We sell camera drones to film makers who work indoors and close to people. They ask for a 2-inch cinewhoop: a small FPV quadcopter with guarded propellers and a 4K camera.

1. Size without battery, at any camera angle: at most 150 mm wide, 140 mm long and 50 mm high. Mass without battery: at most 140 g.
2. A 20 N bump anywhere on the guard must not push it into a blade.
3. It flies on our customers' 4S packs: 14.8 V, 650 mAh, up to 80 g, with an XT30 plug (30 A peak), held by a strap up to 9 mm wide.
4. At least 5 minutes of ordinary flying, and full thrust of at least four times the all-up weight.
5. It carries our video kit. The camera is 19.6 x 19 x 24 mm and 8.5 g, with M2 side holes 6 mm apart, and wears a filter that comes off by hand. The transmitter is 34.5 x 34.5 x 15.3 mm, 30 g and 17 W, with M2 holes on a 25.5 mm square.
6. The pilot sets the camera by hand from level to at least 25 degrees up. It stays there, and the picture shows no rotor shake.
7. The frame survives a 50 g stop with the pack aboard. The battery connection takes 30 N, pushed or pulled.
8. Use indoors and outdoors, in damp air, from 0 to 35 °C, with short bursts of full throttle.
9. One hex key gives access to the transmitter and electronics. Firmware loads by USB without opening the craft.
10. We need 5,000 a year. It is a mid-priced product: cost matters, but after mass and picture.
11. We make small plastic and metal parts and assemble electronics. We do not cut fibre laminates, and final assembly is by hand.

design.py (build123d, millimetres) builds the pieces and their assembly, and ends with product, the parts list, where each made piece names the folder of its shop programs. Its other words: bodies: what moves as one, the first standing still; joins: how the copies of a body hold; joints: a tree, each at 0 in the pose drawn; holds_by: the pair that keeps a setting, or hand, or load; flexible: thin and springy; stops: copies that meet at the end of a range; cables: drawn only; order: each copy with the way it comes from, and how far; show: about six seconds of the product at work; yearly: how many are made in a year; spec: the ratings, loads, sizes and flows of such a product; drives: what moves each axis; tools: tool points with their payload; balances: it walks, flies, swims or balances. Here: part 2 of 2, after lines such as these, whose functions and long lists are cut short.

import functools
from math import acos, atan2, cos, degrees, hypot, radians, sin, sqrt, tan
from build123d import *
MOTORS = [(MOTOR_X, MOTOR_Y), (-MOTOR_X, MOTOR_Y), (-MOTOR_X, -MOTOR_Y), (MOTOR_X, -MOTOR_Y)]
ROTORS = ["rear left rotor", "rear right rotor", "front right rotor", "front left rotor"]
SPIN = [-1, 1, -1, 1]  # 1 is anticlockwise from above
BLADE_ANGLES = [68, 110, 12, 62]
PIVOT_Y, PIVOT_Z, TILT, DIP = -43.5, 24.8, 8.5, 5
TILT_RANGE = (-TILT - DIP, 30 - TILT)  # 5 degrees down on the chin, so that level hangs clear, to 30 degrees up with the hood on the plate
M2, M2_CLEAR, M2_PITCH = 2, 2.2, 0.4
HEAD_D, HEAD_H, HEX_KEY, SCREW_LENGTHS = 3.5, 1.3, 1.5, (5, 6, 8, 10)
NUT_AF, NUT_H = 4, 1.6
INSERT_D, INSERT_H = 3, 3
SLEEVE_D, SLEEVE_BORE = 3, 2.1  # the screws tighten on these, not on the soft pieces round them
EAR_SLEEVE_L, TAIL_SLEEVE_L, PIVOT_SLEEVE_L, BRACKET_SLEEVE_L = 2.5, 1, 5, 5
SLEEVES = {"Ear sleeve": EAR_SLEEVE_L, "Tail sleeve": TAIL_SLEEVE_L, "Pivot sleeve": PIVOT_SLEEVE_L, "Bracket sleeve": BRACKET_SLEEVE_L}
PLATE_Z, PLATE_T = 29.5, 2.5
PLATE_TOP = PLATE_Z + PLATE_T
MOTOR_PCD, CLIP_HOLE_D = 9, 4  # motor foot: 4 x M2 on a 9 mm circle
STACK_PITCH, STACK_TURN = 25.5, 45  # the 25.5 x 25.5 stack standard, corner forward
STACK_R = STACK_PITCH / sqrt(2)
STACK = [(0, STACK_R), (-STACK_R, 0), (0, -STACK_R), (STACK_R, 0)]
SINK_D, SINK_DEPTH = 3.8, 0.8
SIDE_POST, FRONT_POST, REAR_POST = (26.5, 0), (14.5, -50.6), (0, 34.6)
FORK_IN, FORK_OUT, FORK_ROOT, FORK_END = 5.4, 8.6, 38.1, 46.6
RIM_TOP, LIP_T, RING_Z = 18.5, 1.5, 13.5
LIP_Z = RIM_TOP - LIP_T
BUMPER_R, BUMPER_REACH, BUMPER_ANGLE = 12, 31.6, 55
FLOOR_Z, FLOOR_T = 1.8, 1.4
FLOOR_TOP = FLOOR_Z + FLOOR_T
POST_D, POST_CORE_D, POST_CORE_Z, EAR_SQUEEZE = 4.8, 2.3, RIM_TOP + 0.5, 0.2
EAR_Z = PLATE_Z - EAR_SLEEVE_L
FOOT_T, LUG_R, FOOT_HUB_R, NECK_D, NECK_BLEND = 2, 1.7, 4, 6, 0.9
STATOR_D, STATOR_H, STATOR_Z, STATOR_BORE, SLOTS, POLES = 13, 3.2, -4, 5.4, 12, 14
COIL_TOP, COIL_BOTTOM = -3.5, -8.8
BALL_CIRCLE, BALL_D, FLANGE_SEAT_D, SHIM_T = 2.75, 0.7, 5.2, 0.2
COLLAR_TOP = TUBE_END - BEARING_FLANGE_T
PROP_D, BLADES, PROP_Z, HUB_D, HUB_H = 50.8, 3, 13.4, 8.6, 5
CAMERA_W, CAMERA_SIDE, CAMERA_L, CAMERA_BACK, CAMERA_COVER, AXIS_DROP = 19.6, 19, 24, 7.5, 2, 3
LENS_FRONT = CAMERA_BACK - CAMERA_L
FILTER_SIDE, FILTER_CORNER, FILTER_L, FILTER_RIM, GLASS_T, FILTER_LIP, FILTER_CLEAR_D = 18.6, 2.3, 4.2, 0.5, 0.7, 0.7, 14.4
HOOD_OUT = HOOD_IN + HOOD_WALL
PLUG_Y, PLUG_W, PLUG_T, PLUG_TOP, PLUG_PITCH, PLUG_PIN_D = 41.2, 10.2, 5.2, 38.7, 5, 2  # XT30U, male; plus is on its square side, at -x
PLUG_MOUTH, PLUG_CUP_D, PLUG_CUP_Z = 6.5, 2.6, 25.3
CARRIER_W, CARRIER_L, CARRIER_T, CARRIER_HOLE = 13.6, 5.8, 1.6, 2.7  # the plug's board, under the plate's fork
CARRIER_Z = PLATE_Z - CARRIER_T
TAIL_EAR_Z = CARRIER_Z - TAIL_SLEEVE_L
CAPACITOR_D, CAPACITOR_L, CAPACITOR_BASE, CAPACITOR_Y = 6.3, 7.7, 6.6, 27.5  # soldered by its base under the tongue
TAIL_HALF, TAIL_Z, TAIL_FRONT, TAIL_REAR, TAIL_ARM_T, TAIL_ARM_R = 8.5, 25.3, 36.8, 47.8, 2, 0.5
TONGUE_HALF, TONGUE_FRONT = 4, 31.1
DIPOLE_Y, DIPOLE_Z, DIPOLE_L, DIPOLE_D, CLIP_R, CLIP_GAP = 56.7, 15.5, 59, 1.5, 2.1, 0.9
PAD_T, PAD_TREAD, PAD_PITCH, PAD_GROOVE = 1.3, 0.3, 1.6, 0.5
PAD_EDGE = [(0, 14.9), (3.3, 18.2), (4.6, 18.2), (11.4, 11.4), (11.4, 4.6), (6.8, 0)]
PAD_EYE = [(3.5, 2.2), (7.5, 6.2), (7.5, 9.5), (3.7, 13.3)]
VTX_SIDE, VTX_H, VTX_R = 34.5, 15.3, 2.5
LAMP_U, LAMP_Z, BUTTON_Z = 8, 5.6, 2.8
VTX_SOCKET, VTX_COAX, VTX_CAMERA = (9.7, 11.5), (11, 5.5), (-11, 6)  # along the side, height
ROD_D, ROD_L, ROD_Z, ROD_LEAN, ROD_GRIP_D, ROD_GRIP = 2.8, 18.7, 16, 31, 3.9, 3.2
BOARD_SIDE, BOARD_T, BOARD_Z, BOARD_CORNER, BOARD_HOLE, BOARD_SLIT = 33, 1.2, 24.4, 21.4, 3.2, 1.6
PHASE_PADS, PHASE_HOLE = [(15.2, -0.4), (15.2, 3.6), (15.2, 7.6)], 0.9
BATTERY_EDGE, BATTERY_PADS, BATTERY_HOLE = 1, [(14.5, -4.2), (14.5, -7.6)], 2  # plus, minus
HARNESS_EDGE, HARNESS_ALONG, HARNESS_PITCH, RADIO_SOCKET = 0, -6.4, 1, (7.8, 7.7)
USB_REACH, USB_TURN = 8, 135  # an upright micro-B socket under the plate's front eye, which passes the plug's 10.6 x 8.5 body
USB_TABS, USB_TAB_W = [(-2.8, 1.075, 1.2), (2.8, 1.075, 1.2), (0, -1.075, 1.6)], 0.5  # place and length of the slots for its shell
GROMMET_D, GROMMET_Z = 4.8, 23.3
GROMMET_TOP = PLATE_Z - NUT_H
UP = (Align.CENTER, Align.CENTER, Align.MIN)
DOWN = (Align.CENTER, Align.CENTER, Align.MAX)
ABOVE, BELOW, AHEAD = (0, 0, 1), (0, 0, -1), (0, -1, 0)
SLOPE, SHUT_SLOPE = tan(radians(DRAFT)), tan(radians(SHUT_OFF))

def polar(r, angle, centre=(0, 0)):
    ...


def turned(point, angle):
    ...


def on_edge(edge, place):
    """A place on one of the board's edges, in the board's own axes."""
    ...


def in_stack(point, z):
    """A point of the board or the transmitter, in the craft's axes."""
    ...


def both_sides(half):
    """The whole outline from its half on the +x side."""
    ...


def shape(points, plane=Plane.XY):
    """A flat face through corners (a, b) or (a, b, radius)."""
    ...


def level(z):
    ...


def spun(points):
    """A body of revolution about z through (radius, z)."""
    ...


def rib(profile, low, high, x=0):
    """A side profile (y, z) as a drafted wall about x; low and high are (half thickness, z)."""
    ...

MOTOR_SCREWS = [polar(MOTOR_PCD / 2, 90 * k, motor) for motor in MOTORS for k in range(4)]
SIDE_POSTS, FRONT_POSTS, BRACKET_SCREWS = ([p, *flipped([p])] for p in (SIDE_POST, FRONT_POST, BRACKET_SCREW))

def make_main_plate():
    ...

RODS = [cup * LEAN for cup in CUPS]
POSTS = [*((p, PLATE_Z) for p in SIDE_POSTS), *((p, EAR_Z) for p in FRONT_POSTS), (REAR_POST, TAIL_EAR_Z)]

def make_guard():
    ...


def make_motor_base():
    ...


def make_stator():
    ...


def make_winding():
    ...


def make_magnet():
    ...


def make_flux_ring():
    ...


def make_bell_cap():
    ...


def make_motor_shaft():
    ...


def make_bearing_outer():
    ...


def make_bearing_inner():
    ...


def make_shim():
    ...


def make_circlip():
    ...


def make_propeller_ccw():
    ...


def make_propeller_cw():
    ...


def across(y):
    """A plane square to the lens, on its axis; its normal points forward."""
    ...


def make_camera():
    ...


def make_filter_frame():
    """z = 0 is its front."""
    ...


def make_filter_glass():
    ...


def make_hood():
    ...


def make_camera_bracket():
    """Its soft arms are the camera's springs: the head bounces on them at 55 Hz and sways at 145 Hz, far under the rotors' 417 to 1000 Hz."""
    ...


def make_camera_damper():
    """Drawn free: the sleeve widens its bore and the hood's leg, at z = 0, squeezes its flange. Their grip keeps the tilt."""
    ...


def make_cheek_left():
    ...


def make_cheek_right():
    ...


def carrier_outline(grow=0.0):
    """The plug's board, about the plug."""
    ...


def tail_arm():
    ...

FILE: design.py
def make_tail_mount():
    fall = SLOPE * (PLATE_Z - TAIL_Z)
    with BuildPart() as tail:
        add(rib([(TAIL_FRONT, TAIL_Z), (TAIL_REAR - fall, TAIL_Z), (TAIL_REAR, PLATE_Z), (TAIL_FRONT + fall, PLATE_Z)], (TAIL_HALF - 0.3, TAIL_Z), (TAIL_HALF - 0.25, PLATE_Z)))
        # the tongue sits over the rear post, under the plug's board
        extrude(shape(both_sides([(TONGUE_HALF, TAIL_FRONT + 1), (TONGUE_HALF, TONGUE_FRONT, 3)]), level(TAIL_Z)), amount=CARRIER_Z - TAIL_Z)
        with Locations((*REAR_POST, TAIL_EAR_Z - EAR_SQUEEZE)):
            Cylinder(POST_D / 2 + 0.1, TAIL_EAR_Z - TAIL_Z, align=DOWN, mode=Mode.SUBTRACT)
        with GridLocations(2 * TAIL_HALF - TAIL_ARM_T, 0, 2, 1):
            add(tail_arm())
        # a key between the prongs of the plate's fork
        extrude(shape(both_sides([(FORK_IN - 0.15, PLUG_Y + CARRIER_L / 2 + 0.4), (FORK_IN - 0.15, TAIL_REAR - 0.2)]), level(PLATE_Z)), amount=0.8)
        extrude(Location((0, PLUG_Y, CARRIER_Z)) * carrier_outline(0.15), amount=CARRIER_T, mode=Mode.SUBTRACT)
        with BuildSketch(level(CARRIER_Z)):
            with Locations((0, PLUG_Y)):
                SlotCenterToCenter(PLUG_PITCH, PLUG_CUP_D + 1.4)
        extrude(amount=TAIL_Z - CARRIER_Z, mode=Mode.SUBTRACT)
        with Locations((*REAR_POST, PLATE_Z)):
            Hole(SLEEVE_D / 2)
        # clips for the dipole, with a lead-in
        with BuildSketch(Plane.YZ):
            with Locations((DIPOLE_Y, DIPOLE_Z)):
                Circle(DIPOLE_D / 2)
                add(shape(both_sides([(CLIP_GAP / 2, 0), (CLIP_GAP / 2, -1), (0.9, -CLIP_R - 0.1)])))
        extrude(amount=TAIL_HALF + 1, both=True, mode=Mode.SUBTRACT)
    return tail.part


def make_battery_pad():
    with BuildPart() as pad:
        extrude(shape(both_sides(PAD_EDGE + [(x, -y) for x, y in PAD_EDGE[-2::-1]])), amount=PAD_T)
        for way in (1, -1):
            extrude(shape(both_sides([(x, way * y, 1) for x, y in PAD_EYE])), amount=PAD_T, mode=Mode.SUBTRACT)
        for angle in (45, -45):
            with BuildSketch(level(PAD_T).rotated((0, 0, angle))):
                with GridLocations(PAD_PITCH, 0, 20, 1):
                    Rectangle(PAD_GROOVE, 50)
            extrude(amount=-PAD_TREAD, mode=Mode.SUBTRACT)
    return pad.part


def plug_section(inset, z):
    a, b = PLUG_W / 2 - inset, PLUG_T / 2 - inset
    return shape([(-a, -b, 0.3), (a, -b, b - 0.5), (a, b, b - 0.5), (-a, b, 0.3)], level(z))


def make_battery_plug():
    with BuildPart() as plug:
        extrude(plug_section(0, PLATE_Z), amount=PLUG_TOP - PLATE_Z)
        extrude(plug_section(0.5, PLUG_TOP), amount=-PLUG_MOUTH, mode=Mode.SUBTRACT)
        with GridLocations(PLUG_PITCH, 0, 2, 1):
            Cylinder(PLUG_PIN_D / 2, PLUG_TOP, align=UP, mode=Mode.SUBTRACT)
    return plug.part


def make_plug_pin():
    r, cup = PLUG_PIN_D / 2, PLUG_CUP_D / 2
    with BuildPart() as pin:
        revolve(shape([(0, PLUG_TOP - 1), (r, PLUG_TOP - 1, 0.7), (r, PLATE_Z), (cup, PLATE_Z), (cup, PLUG_CUP_Z), (r, PLUG_CUP_Z), (r, CARRIER_Z), (0, CARRIER_Z)], Plane.XZ), Axis.Z)
    return pin.part


def make_plug_board():
    with BuildPart() as board:
        extrude(carrier_outline(), amount=CARRIER_T)
        with GridLocations(PLUG_PITCH, 0, 2, 1):
            Hole(CARRIER_HOLE / 2)
        with Locations((0, REAR_POST[1] - PLUG_Y)):
            Hole(M2_CLEAR / 2)
    return board.part


def make_dipole():
    with BuildPart() as dipole:
        with Locations(Plane.YZ):
            Cylinder(DIPOLE_D / 2, DIPOLE_L)
            Cylinder(1.4, 2 * (TAIL_HALF - TAIL_ARM_T) - 0.2)
            Cylinder(1.8, 2.4)
        with Locations(Plane.XZ):
            Cylinder(0.9, 3.5, align=UP)
    return dipole.part


# ---------------------------------------------------------------- electronics

def make_transmitter():
    half = VTX_SIDE / 2
    with BuildPart() as case:
        with BuildSketch():
            RectangleRounded(VTX_SIDE, VTX_SIDE, VTX_R)
        extrude(amount=VTX_H)
        # seams of the lid and the bottom
        with BuildSketch(level(1.2), level(VTX_H - 3.5)):
            Rectangle(VTX_SIDE + 1, VTX_SIDE + 1)
            RectangleRounded(VTX_SIDE - 0.4, VTX_SIDE - 0.4, VTX_R, mode=Mode.SUBTRACT)
        extrude(amount=0.2, mode=Mode.SUBTRACT)
        # cooling fins
        with BuildSketch(level(VTX_H)):
            for k in range(6):
                a, b = 2.2 + 0.55 * k, 14.6 - 1.4 * k
                run = min(15.8 - b, 9.6 - a)
                add(shape(both_sides([(a, b), (a + run, b + run), (a + run + 0.9, b + run), (a + 0.25, b - 0.65)])))
            for k in range(5):
                a, b = 8.8 + 1.1 * k, 7.4 - 0.8 * k
                add(shape([(a, b), (15.6, b + 15.6 - a), (15.6, b + 14.7 - a), (a + 0.45, b - 0.45)]))
            mirror(about=Plane.XZ)
            with GridLocations(1.5, 0, 13, 1):
                Rectangle(0.7, 11)
        extrude(amount=-1, mode=Mode.SUBTRACT)
        # a sunk panel along one side of the lid
        with BuildSketch(level(VTX_H)):
            with Locations((-STACK_PITCH / 2 - 0.3, 0)):
                RectangleRounded(4.6, 30, 2)
        extrude(amount=-0.4, mode=Mode.SUBTRACT)
        with GridLocations(STACK_PITCH, STACK_PITCH, 2, 2):
            Cylinder(M2 / 2, 6, align=UP, mode=Mode.SUBTRACT)
            with Locations((0, 0, VTX_H - 1)):
                Cylinder(M2 / 2, 2.1, align=UP)
        # lamp, link button, card slot and sockets
        with Locations((LAMP_U, -half, LAMP_Z)):
            Box(2.2, 1, 1, mode=Mode.SUBTRACT)
        with Locations((LAMP_U, -half, BUTTON_Z)):
            Box(3, 1, 2, mode=Mode.SUBTRACT)
            Box(2.4, 1, 1.4, align=(Align.CENTER, Align.MIN, Align.CENTER))
        with Locations((0, half, 9)):
            Box(12, 4, 1.3, mode=Mode.SUBTRACT)
        with Locations((half, *VTX_SOCKET)):
            Box(0.8, 6, 2.8, mode=Mode.SUBTRACT)
        with Locations((half, -2, 4.5)):
            Box(3, 6.4, 1.8, mode=Mode.SUBTRACT)
    return case.part


def make_lamp():
    with BuildPart() as lamp:
        with Locations((LAMP_U, 0.25 - VTX_SIDE / 2, LAMP_Z)):
            Box(2.2, 0.5, 1)
    return lamp.part


def make_rod_antenna():
    with BuildPart() as antenna:
        revolve(shape([(0, -ROD_GRIP), (ROD_GRIP_D / 2, -ROD_GRIP, 0.3), (ROD_GRIP_D / 2, ROD_GRIP - 1), (ROD_D / 2, ROD_GRIP), (ROD_D / 2, ROD_L, 0.6), (0, ROD_L)], Plane.XZ), Axis.Z)
    return antenna.part


USB_AT = turned((0, -USB_REACH), -STACK_TURN)


def board_outline():
    with BuildSketch() as outline:
        Rectangle(BOARD_SIDE, BOARD_SIDE)
        Rectangle(2 * BOARD_CORNER, 2 * BOARD_CORNER, rotation=45, mode=Mode.INTERSECT)
        with PolarLocations(STACK_R, 4, start_angle=45):
            Circle(BOARD_HOLE / 2, mode=Mode.SUBTRACT)
            Rectangle(6, BOARD_SLIT, align=(Align.MIN, Align.CENTER), mode=Mode.SUBTRACT)
    return outline.sketch


def make_flight_board():
    with BuildPart() as board:
        extrude(board_outline(), amount=BOARD_T)
        with Locations(*[on_edge(k, p) for k in range(4) for p in PHASE_PADS]):
            Hole(PHASE_HOLE / 2)
        with Locations(*[on_edge(BATTERY_EDGE, p) for p in BATTERY_PADS]):
            Hole(BATTERY_HOLE / 2)
        with BuildSketch(Location(USB_AT, USB_TURN)):
            for x, y, length in USB_TABS:
                with Locations((x, y)):
                    SlotOverall(length, USB_TAB_W)
        extrude(amount=BOARD_T, mode=Mode.SUBTRACT)
    return board.part


def make_grommet():
    r, neck, top = GROMMET_D / 2, BOARD_HOLE / 2, BOARD_Z + BOARD_T
    with BuildPart() as grommet:
        revolve(shape([(1.05, GROMMET_Z), (r, GROMMET_Z, 0.3), (r, BOARD_Z), (neck, BOARD_Z), (neck, top), (r, top), (r, GROMMET_TOP, 0.3), (1.05, GROMMET_TOP)], Plane.XZ), Axis.Z)
    return grommet.part


def make_capacitor():
    """A surface-mount can on its base, which is at z = 0; the cut corners mark plus."""
    half = CAPACITOR_BASE / 2
    with BuildPart() as capacitor:
        extrude(shape([(half, half), (1.2 - half, half), (-half, half - 1.2), (-half, 1.2 - half), (1.2 - half, -half), (half, -half)]), amount=-1.8)
        add(spun([(0, 0), (CAPACITOR_D / 2, 0), (CAPACITOR_D / 2, -CAPACITOR_L, 0.4), (0, -CAPACITOR_L)]))
    return capacitor.part


# ---------------------------------------------------------------- fasteners

def make_button_screw(length):
    with BuildPart() as screw:
        revolve(shape([(0, -length), (M2 / 2 - 0.2, -length), (M2 / 2, 0.2 - length), (M2 / 2, 0), (HEAD_D / 2, 0), (HEAD_D / 2, HEAD_H, 0.8), (0, HEAD_H)], Plane.XZ), Axis.Z)
        with BuildSketch(level(HEAD_H)):
            RegularPolygon(HEX_KEY / 2, 6, major_radius=False)
        extrude(amount=-0.9, mode=Mode.SUBTRACT)
    return screw.part


def make_nut():
    with BuildPart() as nut:
        with BuildSketch():
            RegularPolygon(NUT_AF / 2, 6, major_radius=False)
            Circle(M2 / 2, mode=Mode.SUBTRACT)
        extrude(amount=NUT_H)
    return nut.part


def make_insert():
    with BuildPart() as insert:
        Cylinder(INSERT_D / 2, INSERT_H, align=DOWN)
        Hole(M2 / 2)
    return insert.part


def make_sleeve(length):
    with BuildPart() as sleeve:
        Cylinder(SLEEVE_D / 2, length, align=UP)
        chamfer(sleeve.edges().filter_by(GeomType.CIRCLE), 0.1)
        Hole(SLEEVE_BORE / 2)
    return sleeve.part


FEET = [Location((x, y, PLATE_Z)) for x, y in MOTORS]
BEARING_SEATS = [Location((0, 0, -SHIM_T), (180, 0, 0)), Location((0, 0, COLLAR_TOP))]
PIVOT = Location((0, PIVOT_Y, PIVOT_Z))
EYES = [PIVOT * Location((way * HOOD_OUT, 0, 0), (0, way * 90, 0)) for way in (1, -1)]
CAMERA = PIVOT * Location((0, 0, 0), (-TILT, 0, 0))
FILTER = CAMERA * across(LENS_FRONT - FILTER_LIP - GLASS_T).location
PIVOT_SLEEVES = [eye * Location((0, 0, CAMERA_W / 2 - HOOD_OUT)) for eye in EYES]
BAY = Location((0, 0, FLOOR_TOP), STACK_TURN)

if __name__ == "__main__":
    base, stator, winding, magnet, flux_ring = make_motor_base(), make_stator(), make_winding(), make_magnet(), make_flux_ring()
    cap, shaft, outer, inner, shim, circlip = make_bell_cap(), make_motor_shaft(), make_bearing_outer(), make_bearing_inner(), make_shim(), make_circlip()
    clockwise, anticlockwise = make_propeller_cw(), make_propeller_ccw()
    damper, pin, rod, grommet, nut, insert = make_camera_damper(), make_plug_pin(), make_rod_antenna(), make_grommet(), make_nut(), make_insert()
    screw = {length: make_button_screw(length) for length in SCREW_LENGTHS}
    ear_sleeve, tail_sleeve, pivot_sleeve, bracket_sleeve = (make_sleeve(length) for length in SLEEVES.values())
    hubs = [Location((x, y, PROP_Z), angle) for (x, y), angle in zip(MOTORS, BLADE_ANGLES)]
    assembly = Compound(children=[
        Location((0, 0, PLATE_Z)) * make_main_plate(),  # Main plate-1
        Location((0, 0, 0)) * make_guard(),  # Guard-1
        Location((0, 0, PLATE_TOP)) * make_battery_pad(),  # Battery pad-1
        Location((0, 0, 0)) * make_cheek_left(),  # Cheek left-1
        Location((0, 0, 0)) * make_cheek_right(),  # Cheek right-1
        Location((0, 0, 0)) * make_tail_mount(),  # Tail mount-1
        *[foot * base for foot in FEET],  # Motor base
        *[foot * stator for foot in FEET],  # Stator
        *[foot * winding for foot in FEET],  # Winding
        *[foot * seat * outer for foot in FEET for seat in BEARING_SEATS],  # Bearing outer ring
        *[foot * seat * inner for foot in FEET for seat in BEARING_SEATS],  # Bearing inner ring
        *[foot * shaft for foot in FEET],  # Motor shaft
        *[foot * cap for foot in FEET],  # Bell cap
        *[foot * flux_ring for foot in FEET],  # Flux ring
        *[foot * Location((0, 0, 0), 360 * k / POLES) * magnet for foot in FEET for k in range(POLES)],  # Magnet
        *[foot * shim for foot in FEET],  # Shim
        *[foot * circlip for foot in FEET],  # Circlip
        *[hub * clockwise for hub in hubs[0::2]],  # Propeller CW
        *[hub * anticlockwise for hub in hubs[1::2]],  # Propeller CCW
        PIVOT * make_camera_bracket(),  # Camera bracket-1
        *[eye * damper for eye in EYES],  # Camera damper
        PIVOT * make_hood(),  # Hood-1
        CAMERA * make_camera(),  # Camera-1
        FILTER * make_filter_frame(),  # Filter frame-1
        FILTER * make_filter_glass(),  # Filter glass-1
        Location((0, 0, BOARD_Z), STACK_TURN) * make_flight_board(),  # Flight board-1
        *[Location((x, y, 0)) * grommet for x, y in STACK],  # Grommet
        Location((0, CAPACITOR_Y, CARRIER_Z)) * make_capacitor(),  # Capacitor-1
        BAY * make_transmitter(),  # Video transmitter-1
        BAY * make_lamp(),  # Link lamp-1
        *[place * rod for place in RODS],  # Video antenna
        Location((0, DIPOLE_Y, DIPOLE_Z)) * make_dipole(),  # Receiver antenna-1
        Location((0, PLUG_Y, 0)) * make_battery_plug(),  # Battery plug-1
        Location((0, PLUG_Y, CARRIER_Z)) * make_plug_board(),  # Plug board-1
        *[Location((way * PLUG_PITCH / 2, PLUG_Y, 0)) * pin for way in (1, -1)],  # Plug pin
        *[Location((*p, top)) * insert for p, top in POSTS],  # Insert
        *[Location((x, y, z)) * nut for z in (GROMMET_TOP, GROMMET_Z - NUT_H) for x, y in STACK],  # Nut
        *[Location((x, y, PLATE_Z - BRACKET_SLEEVE_L - NUT_H)) * nut for x, y in BRACKET_SCREWS],  # Nut
        *[Location((x, y, PLATE_TOP)) * screw[5] for x, y in MOTOR_SCREWS],  # Screw M2x5
        *[Location((x, y, PLATE_TOP - SINK_DEPTH)) * screw[10] for x, y in STACK],  # Screw M2x10
        *[Location((x, y, PLATE_TOP)) * screw[10] for x, y in BRACKET_SCREWS],  # Screw M2x10
        *[Location((x, y, PLATE_TOP)) * screw[6] for x, y in SIDE_POSTS],  # Screw M2x6
        *[Location((x, y, FLOOR_Z), (180, 0, 0)) * screw[6] for x, y in STACK],  # Screw M2x6
        *[Location((x, y, PLATE_TOP)) * screw[8] for x, y in FRONT_POSTS + [REAR_POST]],  # Screw M2x8
        *[place * Location((0, 0, PIVOT_SLEEVE_L)) * screw[8] for place in PIVOT_SLEEVES],  # Screw M2x8
        *[place * pivot_sleeve for place in PIVOT_SLEEVES],  # Pivot sleeve
        *[Location((x, y, EAR_Z)) * ear_sleeve for x, y in FRONT_POSTS],  # Ear sleeve
        *[Location((x, y, PLATE_Z - BRACKET_SLEEVE_L)) * bracket_sleeve for x, y in BRACKET_SCREWS],  # Bracket sleeve
        Location((*REAR_POST, TAIL_EAR_Z)) * tail_sleeve,  # Tail sleeve-1
    ])


# ---------------------------------------------------------------- wiring

def cable(d, finish, points, start, end, first="frame"):
    """A lead through points, leaving along start and arriving along end."""
    p = [Vector(q) for q in points]
    ways = [Vector(start), *((b - a).normalized() + (c - b).normalized() for a, b, c in zip(p, p[1:], p[2:])), Vector(end)]
    return {"d": d, "finish": finish, "through": [[first if k == 0 else "frame", list(q), list(way.normalized())] for k, (q, way) in enumerate(zip(p, ways))]}


def phase_lead(motor, phase):
    """From the winding, between two lugs of the foot and under the arm, to its pad."""
    (x, y), aside, under = MOTORS[motor], 1.35 * (phase - 1), PLATE_Z - 0.9
    reach, along = turned((x, y), -STACK_TURN - 90 * motor)
    out, pad = PHASE_PADS[phase]
    run = [((reach - 4.8, along + aside), PLATE_Z + COIL_TOP), ((reach - 11, along + aside), under), ((reach - 19, along + aside), under),
           ((out + 5.5, (along + aside + 2 * pad) / 3), under - 0.3), ((out, pad), BOARD_Z + BOARD_T)]
    inward = on_edge(motor, (-1, 0))
    return cable(1.2, "black rubber", [in_stack(on_edge(motor, p), z) for p, z in run], in_stack(inward, 1), in_stack(inward, -0.9))


def battery_lead(pole, way):
    """From the plug's cup, past the rear post and the capacitor, to the board's underside. Pole 0 is plus; both leads are in black sleeving."""
    pad = in_stack(on_edge(BATTERY_EDGE, BATTERY_PADS[pole]), BOARD_Z - 0.3)
    side = 2 * pole - 1
    return cable(2.3, "black rubber", [(side * PLUG_PITCH / 2, PLUG_Y, PLUG_CUP_Z), *way, pad], (0.3 * side, -1, -1.1), (-0.2, -1, 0.75))


def hairpin(out, along, high, low):
    """Half a turn downward, bulging past out."""
    return [((x, along), z) for angle in (90, 45, 0, -45, -90) for x, z in [polar((high - low) / 2, angle, (out, (high + low) / 2))]]


def harness_wire(k, finish):
    """From the board's socket, in a service loop over the transmitter's lid, and down into the bay; the last wire is on pin 1, VBAT."""
    step, edge, high, low = HARNESS_PITCH * (k - 1.5), BOARD_SIDE / 2, BOARD_Z - 1.4, RIM_TOP + 0.7
    out, back, turn, socket = HARNESS_ALONG + step, VTX_SOCKET[0] - step, 3, FLOOR_TOP + VTX_SOCKET[1]
    loop = [(edge - 2, out), (turn + 4, out), *(polar((back - out) / 2, angle, (turn, (out + back) / 2)) for angle in (270, 180, 90)), (turn + 4, back), (edge - 3, back), (edge, back)]
    run = [*hairpin(edge, out, high, low), *((p, low) for p in loop), *hairpin(edge + 1.8, back, low, socket), ((VTX_SIDE / 2 - 0.4, back), socket)]
    return cable(0.6, finish, [in_stack(*p) for p in run], in_stack((1, 0), 0), in_stack((-1, 0), 0))


def antenna_coax(way):
    x, y, z = in_stack((VTX_SIDE / 2, VTX_COAX[0]), FLOOR_TOP + VTX_COAX[1])
    foot, lean = (RODS[0] * Location((0, 0, -ROD_GRIP))).position, Plane(RODS[0]).z_dir
    return cable(1.1, "black rubber", [(way * a, b, c) for a, b, c in [(x, y, z), (8.9, 27, z), (8.4, 36, z - 0.4), (8.5, 40.4, 10.8), foot]], (way, 1, 0), (way * lean.X, lean.Y, lean.Z))


def camera_coax():
    """Slack from the camera, in a service loop under the board, and down into the bay."""
    z = RIM_TOP + 2.2
    loop = [(2.6, -31, 22.8), (5.5, -22, z), (6.5, -13.5, z), (0, -7.5, z), (-6.5, -13.5, z), (-4.8, -21, 21), (-2.4, -28.3, 17.9), (-4.5, -29.7, 12.4), (-6.5, -25.5, 9.1)]
    socket = in_stack((-VTX_SIDE / 2, VTX_CAMERA[0]), FLOOR_TOP + VTX_CAMERA[1])
    return cable(1.2, "black rubber", [tuple((CAMERA * Location((2, CAMERA_BACK, 0))).position), *loop, socket], (0, 1, -tan(radians(TILT))), (1, 1, 0), first="camera")


# Rails
#   VBAT, 14.8 V (4S, 16.8 V full), 6 A mean and 29 A at full throttle: two 18 AWG leads from the plug, which carries the capacitor, to the flight board's shunt;
#     the processor reads the shunt and cuts the throttle back at the plug's 30 A
#   5 V, 0.3 A: the board's step-down converter, or USB; it feeds the 3.3 V regulator of processor, sensors, receiver and speed controllers;
#     one diode keeps it out of the USB socket, and one ahead of the converter keeps USB off VBAT
# no fuse: the board warns of a low pack, and unplugging isolates it
# Loads
#   four motors, 5 A rated and 7 A at full throttle; 17 A flows in a winding only while it speeds its propeller up, and a stalled one is switched off:
#     one 20 A three-phase bridge each on the board, three 24 AWG leads under the arm; no brake, no encoder
#   video transmitter, VBAT 1.2 A: four-wire harness with its serial link; it feeds the camera by a micro-coaxial cable and each rod antenna by its own
#   receiver: on the board, a coaxial cable from the socket under the plate's rear eye to the dipole; the pilot's arming switch and the failsafe stop the motors through it
CABLES = [
    *[phase_lead(motor, phase) for motor in range(4) for phase in range(3)],
    battery_lead(0, [(-4.5, 35, 22), (-5.6, 27, 21.8), (-6.5, 19, 21.6)]),
    battery_lead(1, [(5.7, 34.1, 20.8), (5, 28.2, 19.6), (2.4, 24.2, 19.5), (-3.1, 19.5, 21.6)]),
    *[harness_wire(k, finish) for k, finish in enumerate(("white rubber", "grey rubber", "black rubber", "#c0281e rubber"))],
    *[antenna_coax(way) for way in (1, -1)],
    camera_coax(),
    cable(0.8, "grey rubber", [in_stack(RADIO_SOCKET, BOARD_Z + BOARD_T + 2), (4, 16, 27.5), (7.4, 24, 25), (8.2, 34, 22.8), (4, 44, 20.4), (0, DIPOLE_Y - 3.5, DIPOLE_Z)], (1, 1, 0), (0, 1, 0)),
]


def copies(name, *numbers):
    return [f"{name}-{n}" for n in numbers]


def magnets(n):
    return copies("Magnet", *range(POLES * (n - 1) + 1, POLES * n + 1))


def propeller(n):
    return f"Propeller {'CCW' if SPIN[n - 1] > 0 else 'CW'}-{(n + 1) // 2}"


def put(names, way=None, travel=20):
    return {"put": [names] if isinstance(names, str) else names, **({"from": list(way), "travel": travel} if way else {})}


def tapped(start, end, male=False):
    return {"male": male, "d": M2, "pitch": M2_PITCH, "from": list(start), "to": list(end)}


def bought_screw(length):
    return {"bought": f"button head socket screw M2 x {length} with thread lock patch", "material": "steel", "finish": "blackened steel", "grams": round(0.07 + 0.02 * length, 2),
            "threads": [tapped((0, 0, 0), (0, 0, -length), male=True)]}


def motor_joins(n):
    return [[f"Stator-{n}", f"Motor base-{n}", "glue"], [f"Motor shaft-{n}", f"Bell cap-{n}", "press"], [f"Flux ring-{n}", f"Bell cap-{n}", "glue"],
            [propeller(n), f"Motor shaft-{n}", "press"], [f"Circlip-{n}", f"Motor shaft-{n}", "snap"],
            *[[ring, f"Motor base-{n}", "press"] for ring in copies("Bearing outer ring", 2 * n - 1, 2 * n)],  # a light press with retaining compound
            *[[m, f"Flux ring-{n}", "glue"] for m in magnets(n)]]


LENS_WAY = (0, -cos(radians(TILT)), sin(radians(TILT)))


def motor_steps(n):
    bell = [put(f"Bell cap-{n}"), put(f"Motor shaft-{n}", ABOVE), put(f"Flux ring-{n}", ABOVE), put(magnets(n), ABOVE)]
    # the bell is spun and trimmed with balancing putty before it goes in; that is no step here
    motor = [put(f"Motor base-{n}"), put([f"Bearing outer ring-{2 * n - 1}", f"Bearing inner ring-{2 * n - 1}"], ABOVE), put([f"Bearing outer ring-{2 * n}", f"Bearing inner ring-{2 * n}"], BELOW),
             put([f"Stator-{n}", f"Winding-{n}"], BELOW), put(f"@bell {n}", BELOW), put(f"Shim-{n}", ABOVE), put(f"Circlip-{n}", (1, 0, 0), 10)]
    return [{"group": f"bell {n}", "steps": bell}, {"group": f"motor {n}", "steps": motor}, put(f"@motor {n}", BELOW), put(copies("Screw M2x5", *range(4 * n - 3, 4 * n + 1)), ABOVE)]


FOUR, HULL_TRAVEL = (1, 2, 3, 4), 45
MOTOR_KIT = "brushless outrunner motor kit 1303, 6000 rpm/V, 12 slots, 14 poles, 16.8 V 17 A: wound stator and magnets"
BEARING = "flanged ball bearing F681XZZ 1.5 x 4 x 2"
TRANSMITTER = "5.8 GHz digital video transmitter and 4K recorder, 7.4 to 25.2 V 17 W"
PLUG = "XT30U male plug, 15 A, 30 A peak"
BLACK, DARK = "#161617 plastic", "#1c1c1e rubber"

product = {
    "name": "2-inch cinewhoop FPV quadcopter",
    "yearly": 5000,
    "pieces": {
        "Main plate": {"folder": "main_plate", "material": "aluminium 7075-T6", "finish": "black anodised"},
        "Guard": {"folder": "guard", "material": "PA6-GF30", "finish": BLACK},  # damp, it keeps 0.5 mm off the blades with 20 N on a corner
        "Hood": {"folder": "hood", "material": "PA6", "finish": BLACK},
        "Camera bracket": {"folder": "camera_bracket", "material": "TPU", "finish": BLACK},  # Shore 85 A
        "Camera damper": {"folder": "camera_damper", "material": "silicone", "finish": DARK},  # Shore 50 A
        "Filter frame": {"folder": "filter_frame", "material": "TPU", "finish": BLACK},  # Shore 64 D
        "Cheek left": {"folder": "cheek_left", "material": "TPU", "finish": BLACK},
        "Cheek right": {"folder": "cheek_right", "material": "TPU", "finish": BLACK},
        "Tail mount": {"folder": "tail_mount", "material": "TPU", "finish": BLACK},  # Shore 64 D
        "Battery pad": {"folder": "battery_pad", "material": "rubber NR", "finish": "#2c2c2e rubber"},
        "Propeller CW": {"folder": "propeller_cw", "material": "PC", "finish": "#8c8f93 plastic"},
        "Propeller CCW": {"folder": "propeller_ccw", "material": "PC", "finish": "#8c8f93 plastic"},
        "Motor base": {"folder": "motor_base", "material": "aluminium 6061-T6", "finish": "black anodised", "threads": [tapped((*polar(MOTOR_PCD / 2, 90 * k), 0), (*polar(MOTOR_PCD / 2, 90 * k), -FOOT_T)) for k in range(4)]},
        "Bell cap": {"folder": "bell_cap", "material": "aluminium 6061-T6", "finish": "black anodised"},
        "Flux ring": {"folder": "flux_ring", "material": "mild steel S235", "finish": "blackened steel"},
        "Motor shaft": {"folder": "motor_shaft", "material": "stainless steel 420", "finish": "stainless steel"},
        "Flight board": {"folder": "flight_board", "material": "FR4", "finish": "black plastic"},
        "Plug board": {"folder": "plug_board", "material": "FR4", "finish": "black plastic"},
        "Stator": {"bought": MOTOR_KIT, "material": "electrical steel M270-35A", "finish": "dark grey paint", "grams": 1.4},
        "Winding": {"bought": MOTOR_KIT, "material": "copper", "finish": "#d9a441 paint", "grams": 1.1},
        "Magnet": {"bought": MOTOR_KIT, "material": "neodymium N52SH", "finish": "nickel", "grams": 0.06},
        "Bearing outer ring": {"bought": BEARING, "finish": "steel", "grams": 0.11},
        "Bearing inner ring": {"bought": BEARING, "finish": "steel", "grams": 0.04},
        "Shim": {"bought": "shim washer 1.5 x 2.4, graded 0.1 to 0.4 thick in steps of 0.05", "material": "brass", "finish": "brass"},  # picked for each motor, to leave the bell 0.03 to 0.08 of end play
        "Circlip": {"bought": "E-clip DIN 6799 size 1.2, for a 1.5 mm shaft", "material": "spring steel", "finish": "blackened steel", "flexible": True, "grams": 0.01},

        "Camera": {"bought": "4K FPV camera, 1/1.8 inch sensor, 19.6 x 19 x 24", "finish": "#202022 paint", "grams": 8.5,
                   "threads": [tapped((way * CAMERA_W / 2, 0, z), (way * (CAMERA_W / 2 - 4), 0, z)) for way in (1, -1) for z in (0, -2 * AXIS_DROP)]},
        "Filter glass": {"bought": "ND8 filter glass 17.4 x 17.4 x 0.7", "material": "glass", "finish": "#3b4456 paint", "grams": 0.5},
        "Video transmitter": {"bought": TRANSMITTER, "material": "aluminium", "finish": "#232325 paint", "grams": 30,  # cooled by the propellers; the flight board keeps it on standby until armed
                              "threads": [tapped((a * STACK_PITCH / 2, b * STACK_PITCH / 2, 0), (a * STACK_PITCH / 2, b * STACK_PITCH / 2, 6)) for a in (1, -1) for b in (1, -1)]},
        "Link lamp": {"bought": TRANSMITTER, "finish": "#35d23a plastic", "grams": 0.01},
        "Video antenna": {"bought": "5.8 GHz rod antenna with a soft jacket", "material": "TPE", "finish": "black plastic", "grams": 0.5},
        "Receiver antenna": {"bought": "2.4 GHz T dipole antenna", "finish": "black plastic", "grams": 0.6},
        "Battery plug": {"bought": PLUG, "material": "PA6", "finish": "#2a2a2c plastic", "grams": 0.5},
        "Plug pin": {"bought": PLUG, "material": "brass", "finish": "gold", "grams": 0.35},
        "Capacitor": {"bought": "low-ESR surface-mount polymer capacitor 220 uF 25 V, 6.3 x 7.7", "finish": "black plastic", "grams": 0.45},
        "Grommet": {"bought": "silicone board grommet M2 x 4.6", "material": "silicone", "finish": DARK, "grams": 0.06},
        "Insert": {"bought": "INSERT M2x3"},
        "Nut": {"bought": "ISO4032 M2", "finish": "blackened steel"},
        **{name: {"bought": f"spacer sleeve for M2, {SLEEVE_D} x {length}", "material": "brass", "finish": "brass"} for name, length in SLEEVES.items()},
        **{f"Screw M2x{length}": bought_screw(length) for length in SCREW_LENGTHS},
    },
    "bodies": {
        "frame": ["Main plate-1"],
        **{name: [f"Motor shaft-{n}", f"Bell cap-{n}", f"Flux ring-{n}", *magnets(n), *copies("Bearing inner ring", 2 * n - 1, 2 * n), f"Shim-{n}", f"Circlip-{n}", propeller(n)] for n, name in zip(FOUR, ROTORS)},
        "camera": ["Camera-1", "Hood-1", "Filter frame-1", "Filter glass-1", *copies("Pivot sleeve", 1, 2), *copies("Screw M2x8", 4, 5)],
    },
    "joins": [
        *[join for n in FOUR for join in motor_joins(n)],
        *[[insert, "Guard-1", "press"] for insert in copies("Insert", 1, 2, 3, 4, 5)],  # all inserts are knurled and melted in
        *[[damper, "Camera bracket-1", "snap"] for damper in copies("Camera damper", 1, 2)],
        *[[rod, "Guard-1", "press"] for rod in copies("Video antenna", 1, 2)],
        ["Receiver antenna-1", "Tail mount-1", "snap"], ["Filter frame-1", "Camera-1", "press"], ["Filter glass-1", "Filter frame-1", "glue"],
        ["Battery pad-1", "Main plate-1", "glue"],  # self-adhesive
        ["Capacitor-1", "Plug board-1", "solder"], *[[pin, "Plug board-1", "solder"] for pin in copies("Plug pin", 1, 2)],
    ],
    "joints": [
        *[{"name": name, "type": "hinge", "on": "frame", "moves": name, "at": [x, y, PLATE_Z + STATOR_Z], "axis": [0, 0, spin]} for name, (x, y), spin in zip(ROTORS, MOTORS, SPIN)],
        {"name": "camera tilt", "type": "hinge", "on": "frame", "moves": "camera", "at": [0, PIVOT_Y, PIVOT_Z], "axis": [-1, 0, 0], "range": list(TILT_RANGE), "holds_by": ["Camera damper-1", "Pivot sleeve-1"]},
    ],
    "stops": [{"joint": "camera tilt", "at": TILT_RANGE[0], "between": ["Filter frame-1", "Guard-1"]}, {"joint": "camera tilt", "at": TILT_RANGE[1], "between": ["Hood-1", "Main plate-1"]}],
    # 1.6 mN m an ampere: 5 A rated, 16.9 A peak while it speeds up; the propeller takes 11 mN m at 60,000 rpm, and hovers near 25,000
    "drives": [{"joint": name, "by": [f"Stator-{n}", magnets(n)[0]], "rated": 0.008, "peak": 0.027, "speed": 360000} for n, name in zip(FOUR, ROTORS)],
    "tools": [{"on": "Battery pad-1", "at": [0, 0, PLATE_TOP + PAD_T], "payload_kg": 0.08}],  # the battery, bought apart and strapped on through the plate's slots
    "balances": True,
    "cables": CABLES,
    "order": [
        put("Main plate-1"),
        *[step for n in FOUR for step in motor_steps(n)],
        put(copies("Screw M2x10", *FOUR), ABOVE), put(copies("Nut", *FOUR), BELOW),
        {"group": "board", "steps": [put("Flight board-1"), *[put(f"Grommet-{n}", (x / STACK_R, y / STACK_R, 0), 10) for n, (x, y) in zip(FOUR, STACK)]]},
        put("@board", BELOW), put(copies("Nut", 5, 6, 7, 8), BELOW),
        # the plug's board goes with the plate, so that the motors' and the battery's leads are soldered from the open underside; that is no step here
        {"group": "tail", "steps": [put("Plug board-1"), put("Capacitor-1", BELOW), put(["Battery plug-1", "Plug pin-1", "Plug pin-2"], ABOVE), put("Tail mount-1", BELOW), put("Tail sleeve-1", BELOW)]},
        put("@tail", BELOW, 30),
        {"group": "bracket", "steps": [put("Camera bracket-1"), put(copies("Bracket sleeve", 1, 2), ABOVE), put(copies("Nut", 9, 10), BELOW), put("Camera damper-1", (-1, 0, 0), 8), put("Camera damper-2", (1, 0, 0), 8)]},
        put("@bracket", BELOW), put(copies("Screw M2x10", 5, 6), ABOVE),
        {"group": "filter", "steps": [put("Filter frame-1"), put("Filter glass-1", LENS_WAY)]},
        {"group": "camera head", "steps": [put("Camera-1"), put("@filter", LENS_WAY), put("Hood-1", ABOVE, 25)]},
        put("@camera head", AHEAD, 35), *[put(name, (way, 0, 0), 12) for n, way in ((1, 1), (2, -1)) for name in (f"Pivot sleeve-{n}", f"Screw M2x8-{n + 3}")],
        {"group": "hull", "steps": [put("Guard-1"), put(copies("Insert", 1, 2, 3, 4, 5), ABOVE), put(["Video transmitter-1", "Link lamp-1"], ABOVE, 35), put(copies("Screw M2x6", 3, 4, 5, 6), BELOW),
                                    *[put(f"Video antenna-{n}", Plane(place).z_dir) for n, place in enumerate(RODS, 1)], put(["Cheek left-1", "Cheek right-1"], ABOVE), put(copies("Ear sleeve", 1, 2), ABOVE)]},
        # only the camera's cable and the video harness cross to the hull: their loops let them be plugged in while it stands off by its whole travel
        put("@hull", BELOW, HULL_TRAVEL), put(copies("Screw M2x6", 1, 2) + copies("Screw M2x8", 1, 2, 3), ABOVE),
        put("Receiver antenna-1", BELOW), put("Battery pad-1", ABOVE), put([propeller(n) for n in FOUR], BELOW, 25),
    ],
    "show": [
        {"move": {"camera tilt": TILT_RANGE[1] - 2}, "seconds": 1},
        {"move": {name: 360 for name in ROTORS}, "seconds": 1.5},
        {"move": {name: 2880 for name in ROTORS}, "seconds": 3, "steady": True},
        {"move": {"camera tilt": 0}, "seconds": 1},
    ],
    "spec": {"size": [133, 124, 39], "grams": 115, "volts": 14.8, "watts": 100,
             # plugging and unplugging the battery, an 80 g pack in a 50 g crash, a bump on the guard's corner, and full thrust
             "loads": [*[{"on": "Battery plug-1", "newtons": 30, "way": [0, 0, way], "at": [0, PLUG_Y, PLUG_TOP]} for way in (1, -1)],
                       {"on": "Main plate-1", "newtons": 40, "way": [0, 0, -1], "at": [0, 0, PLATE_TOP]},
                       {"on": "Guard-1", "newtons": 20, "way": [*polar(-1, -BUMPER_ANGLE), 0], "at": [*polar(BUMPER_REACH, -BUMPER_ANGLE, MOTORS[3]), LIP_Z]},
                       {"on": propeller(1), "newtons": 2.7, "way": [0, 0, 1], "at": [*MOTORS[0], PROP_Z]}]},
}
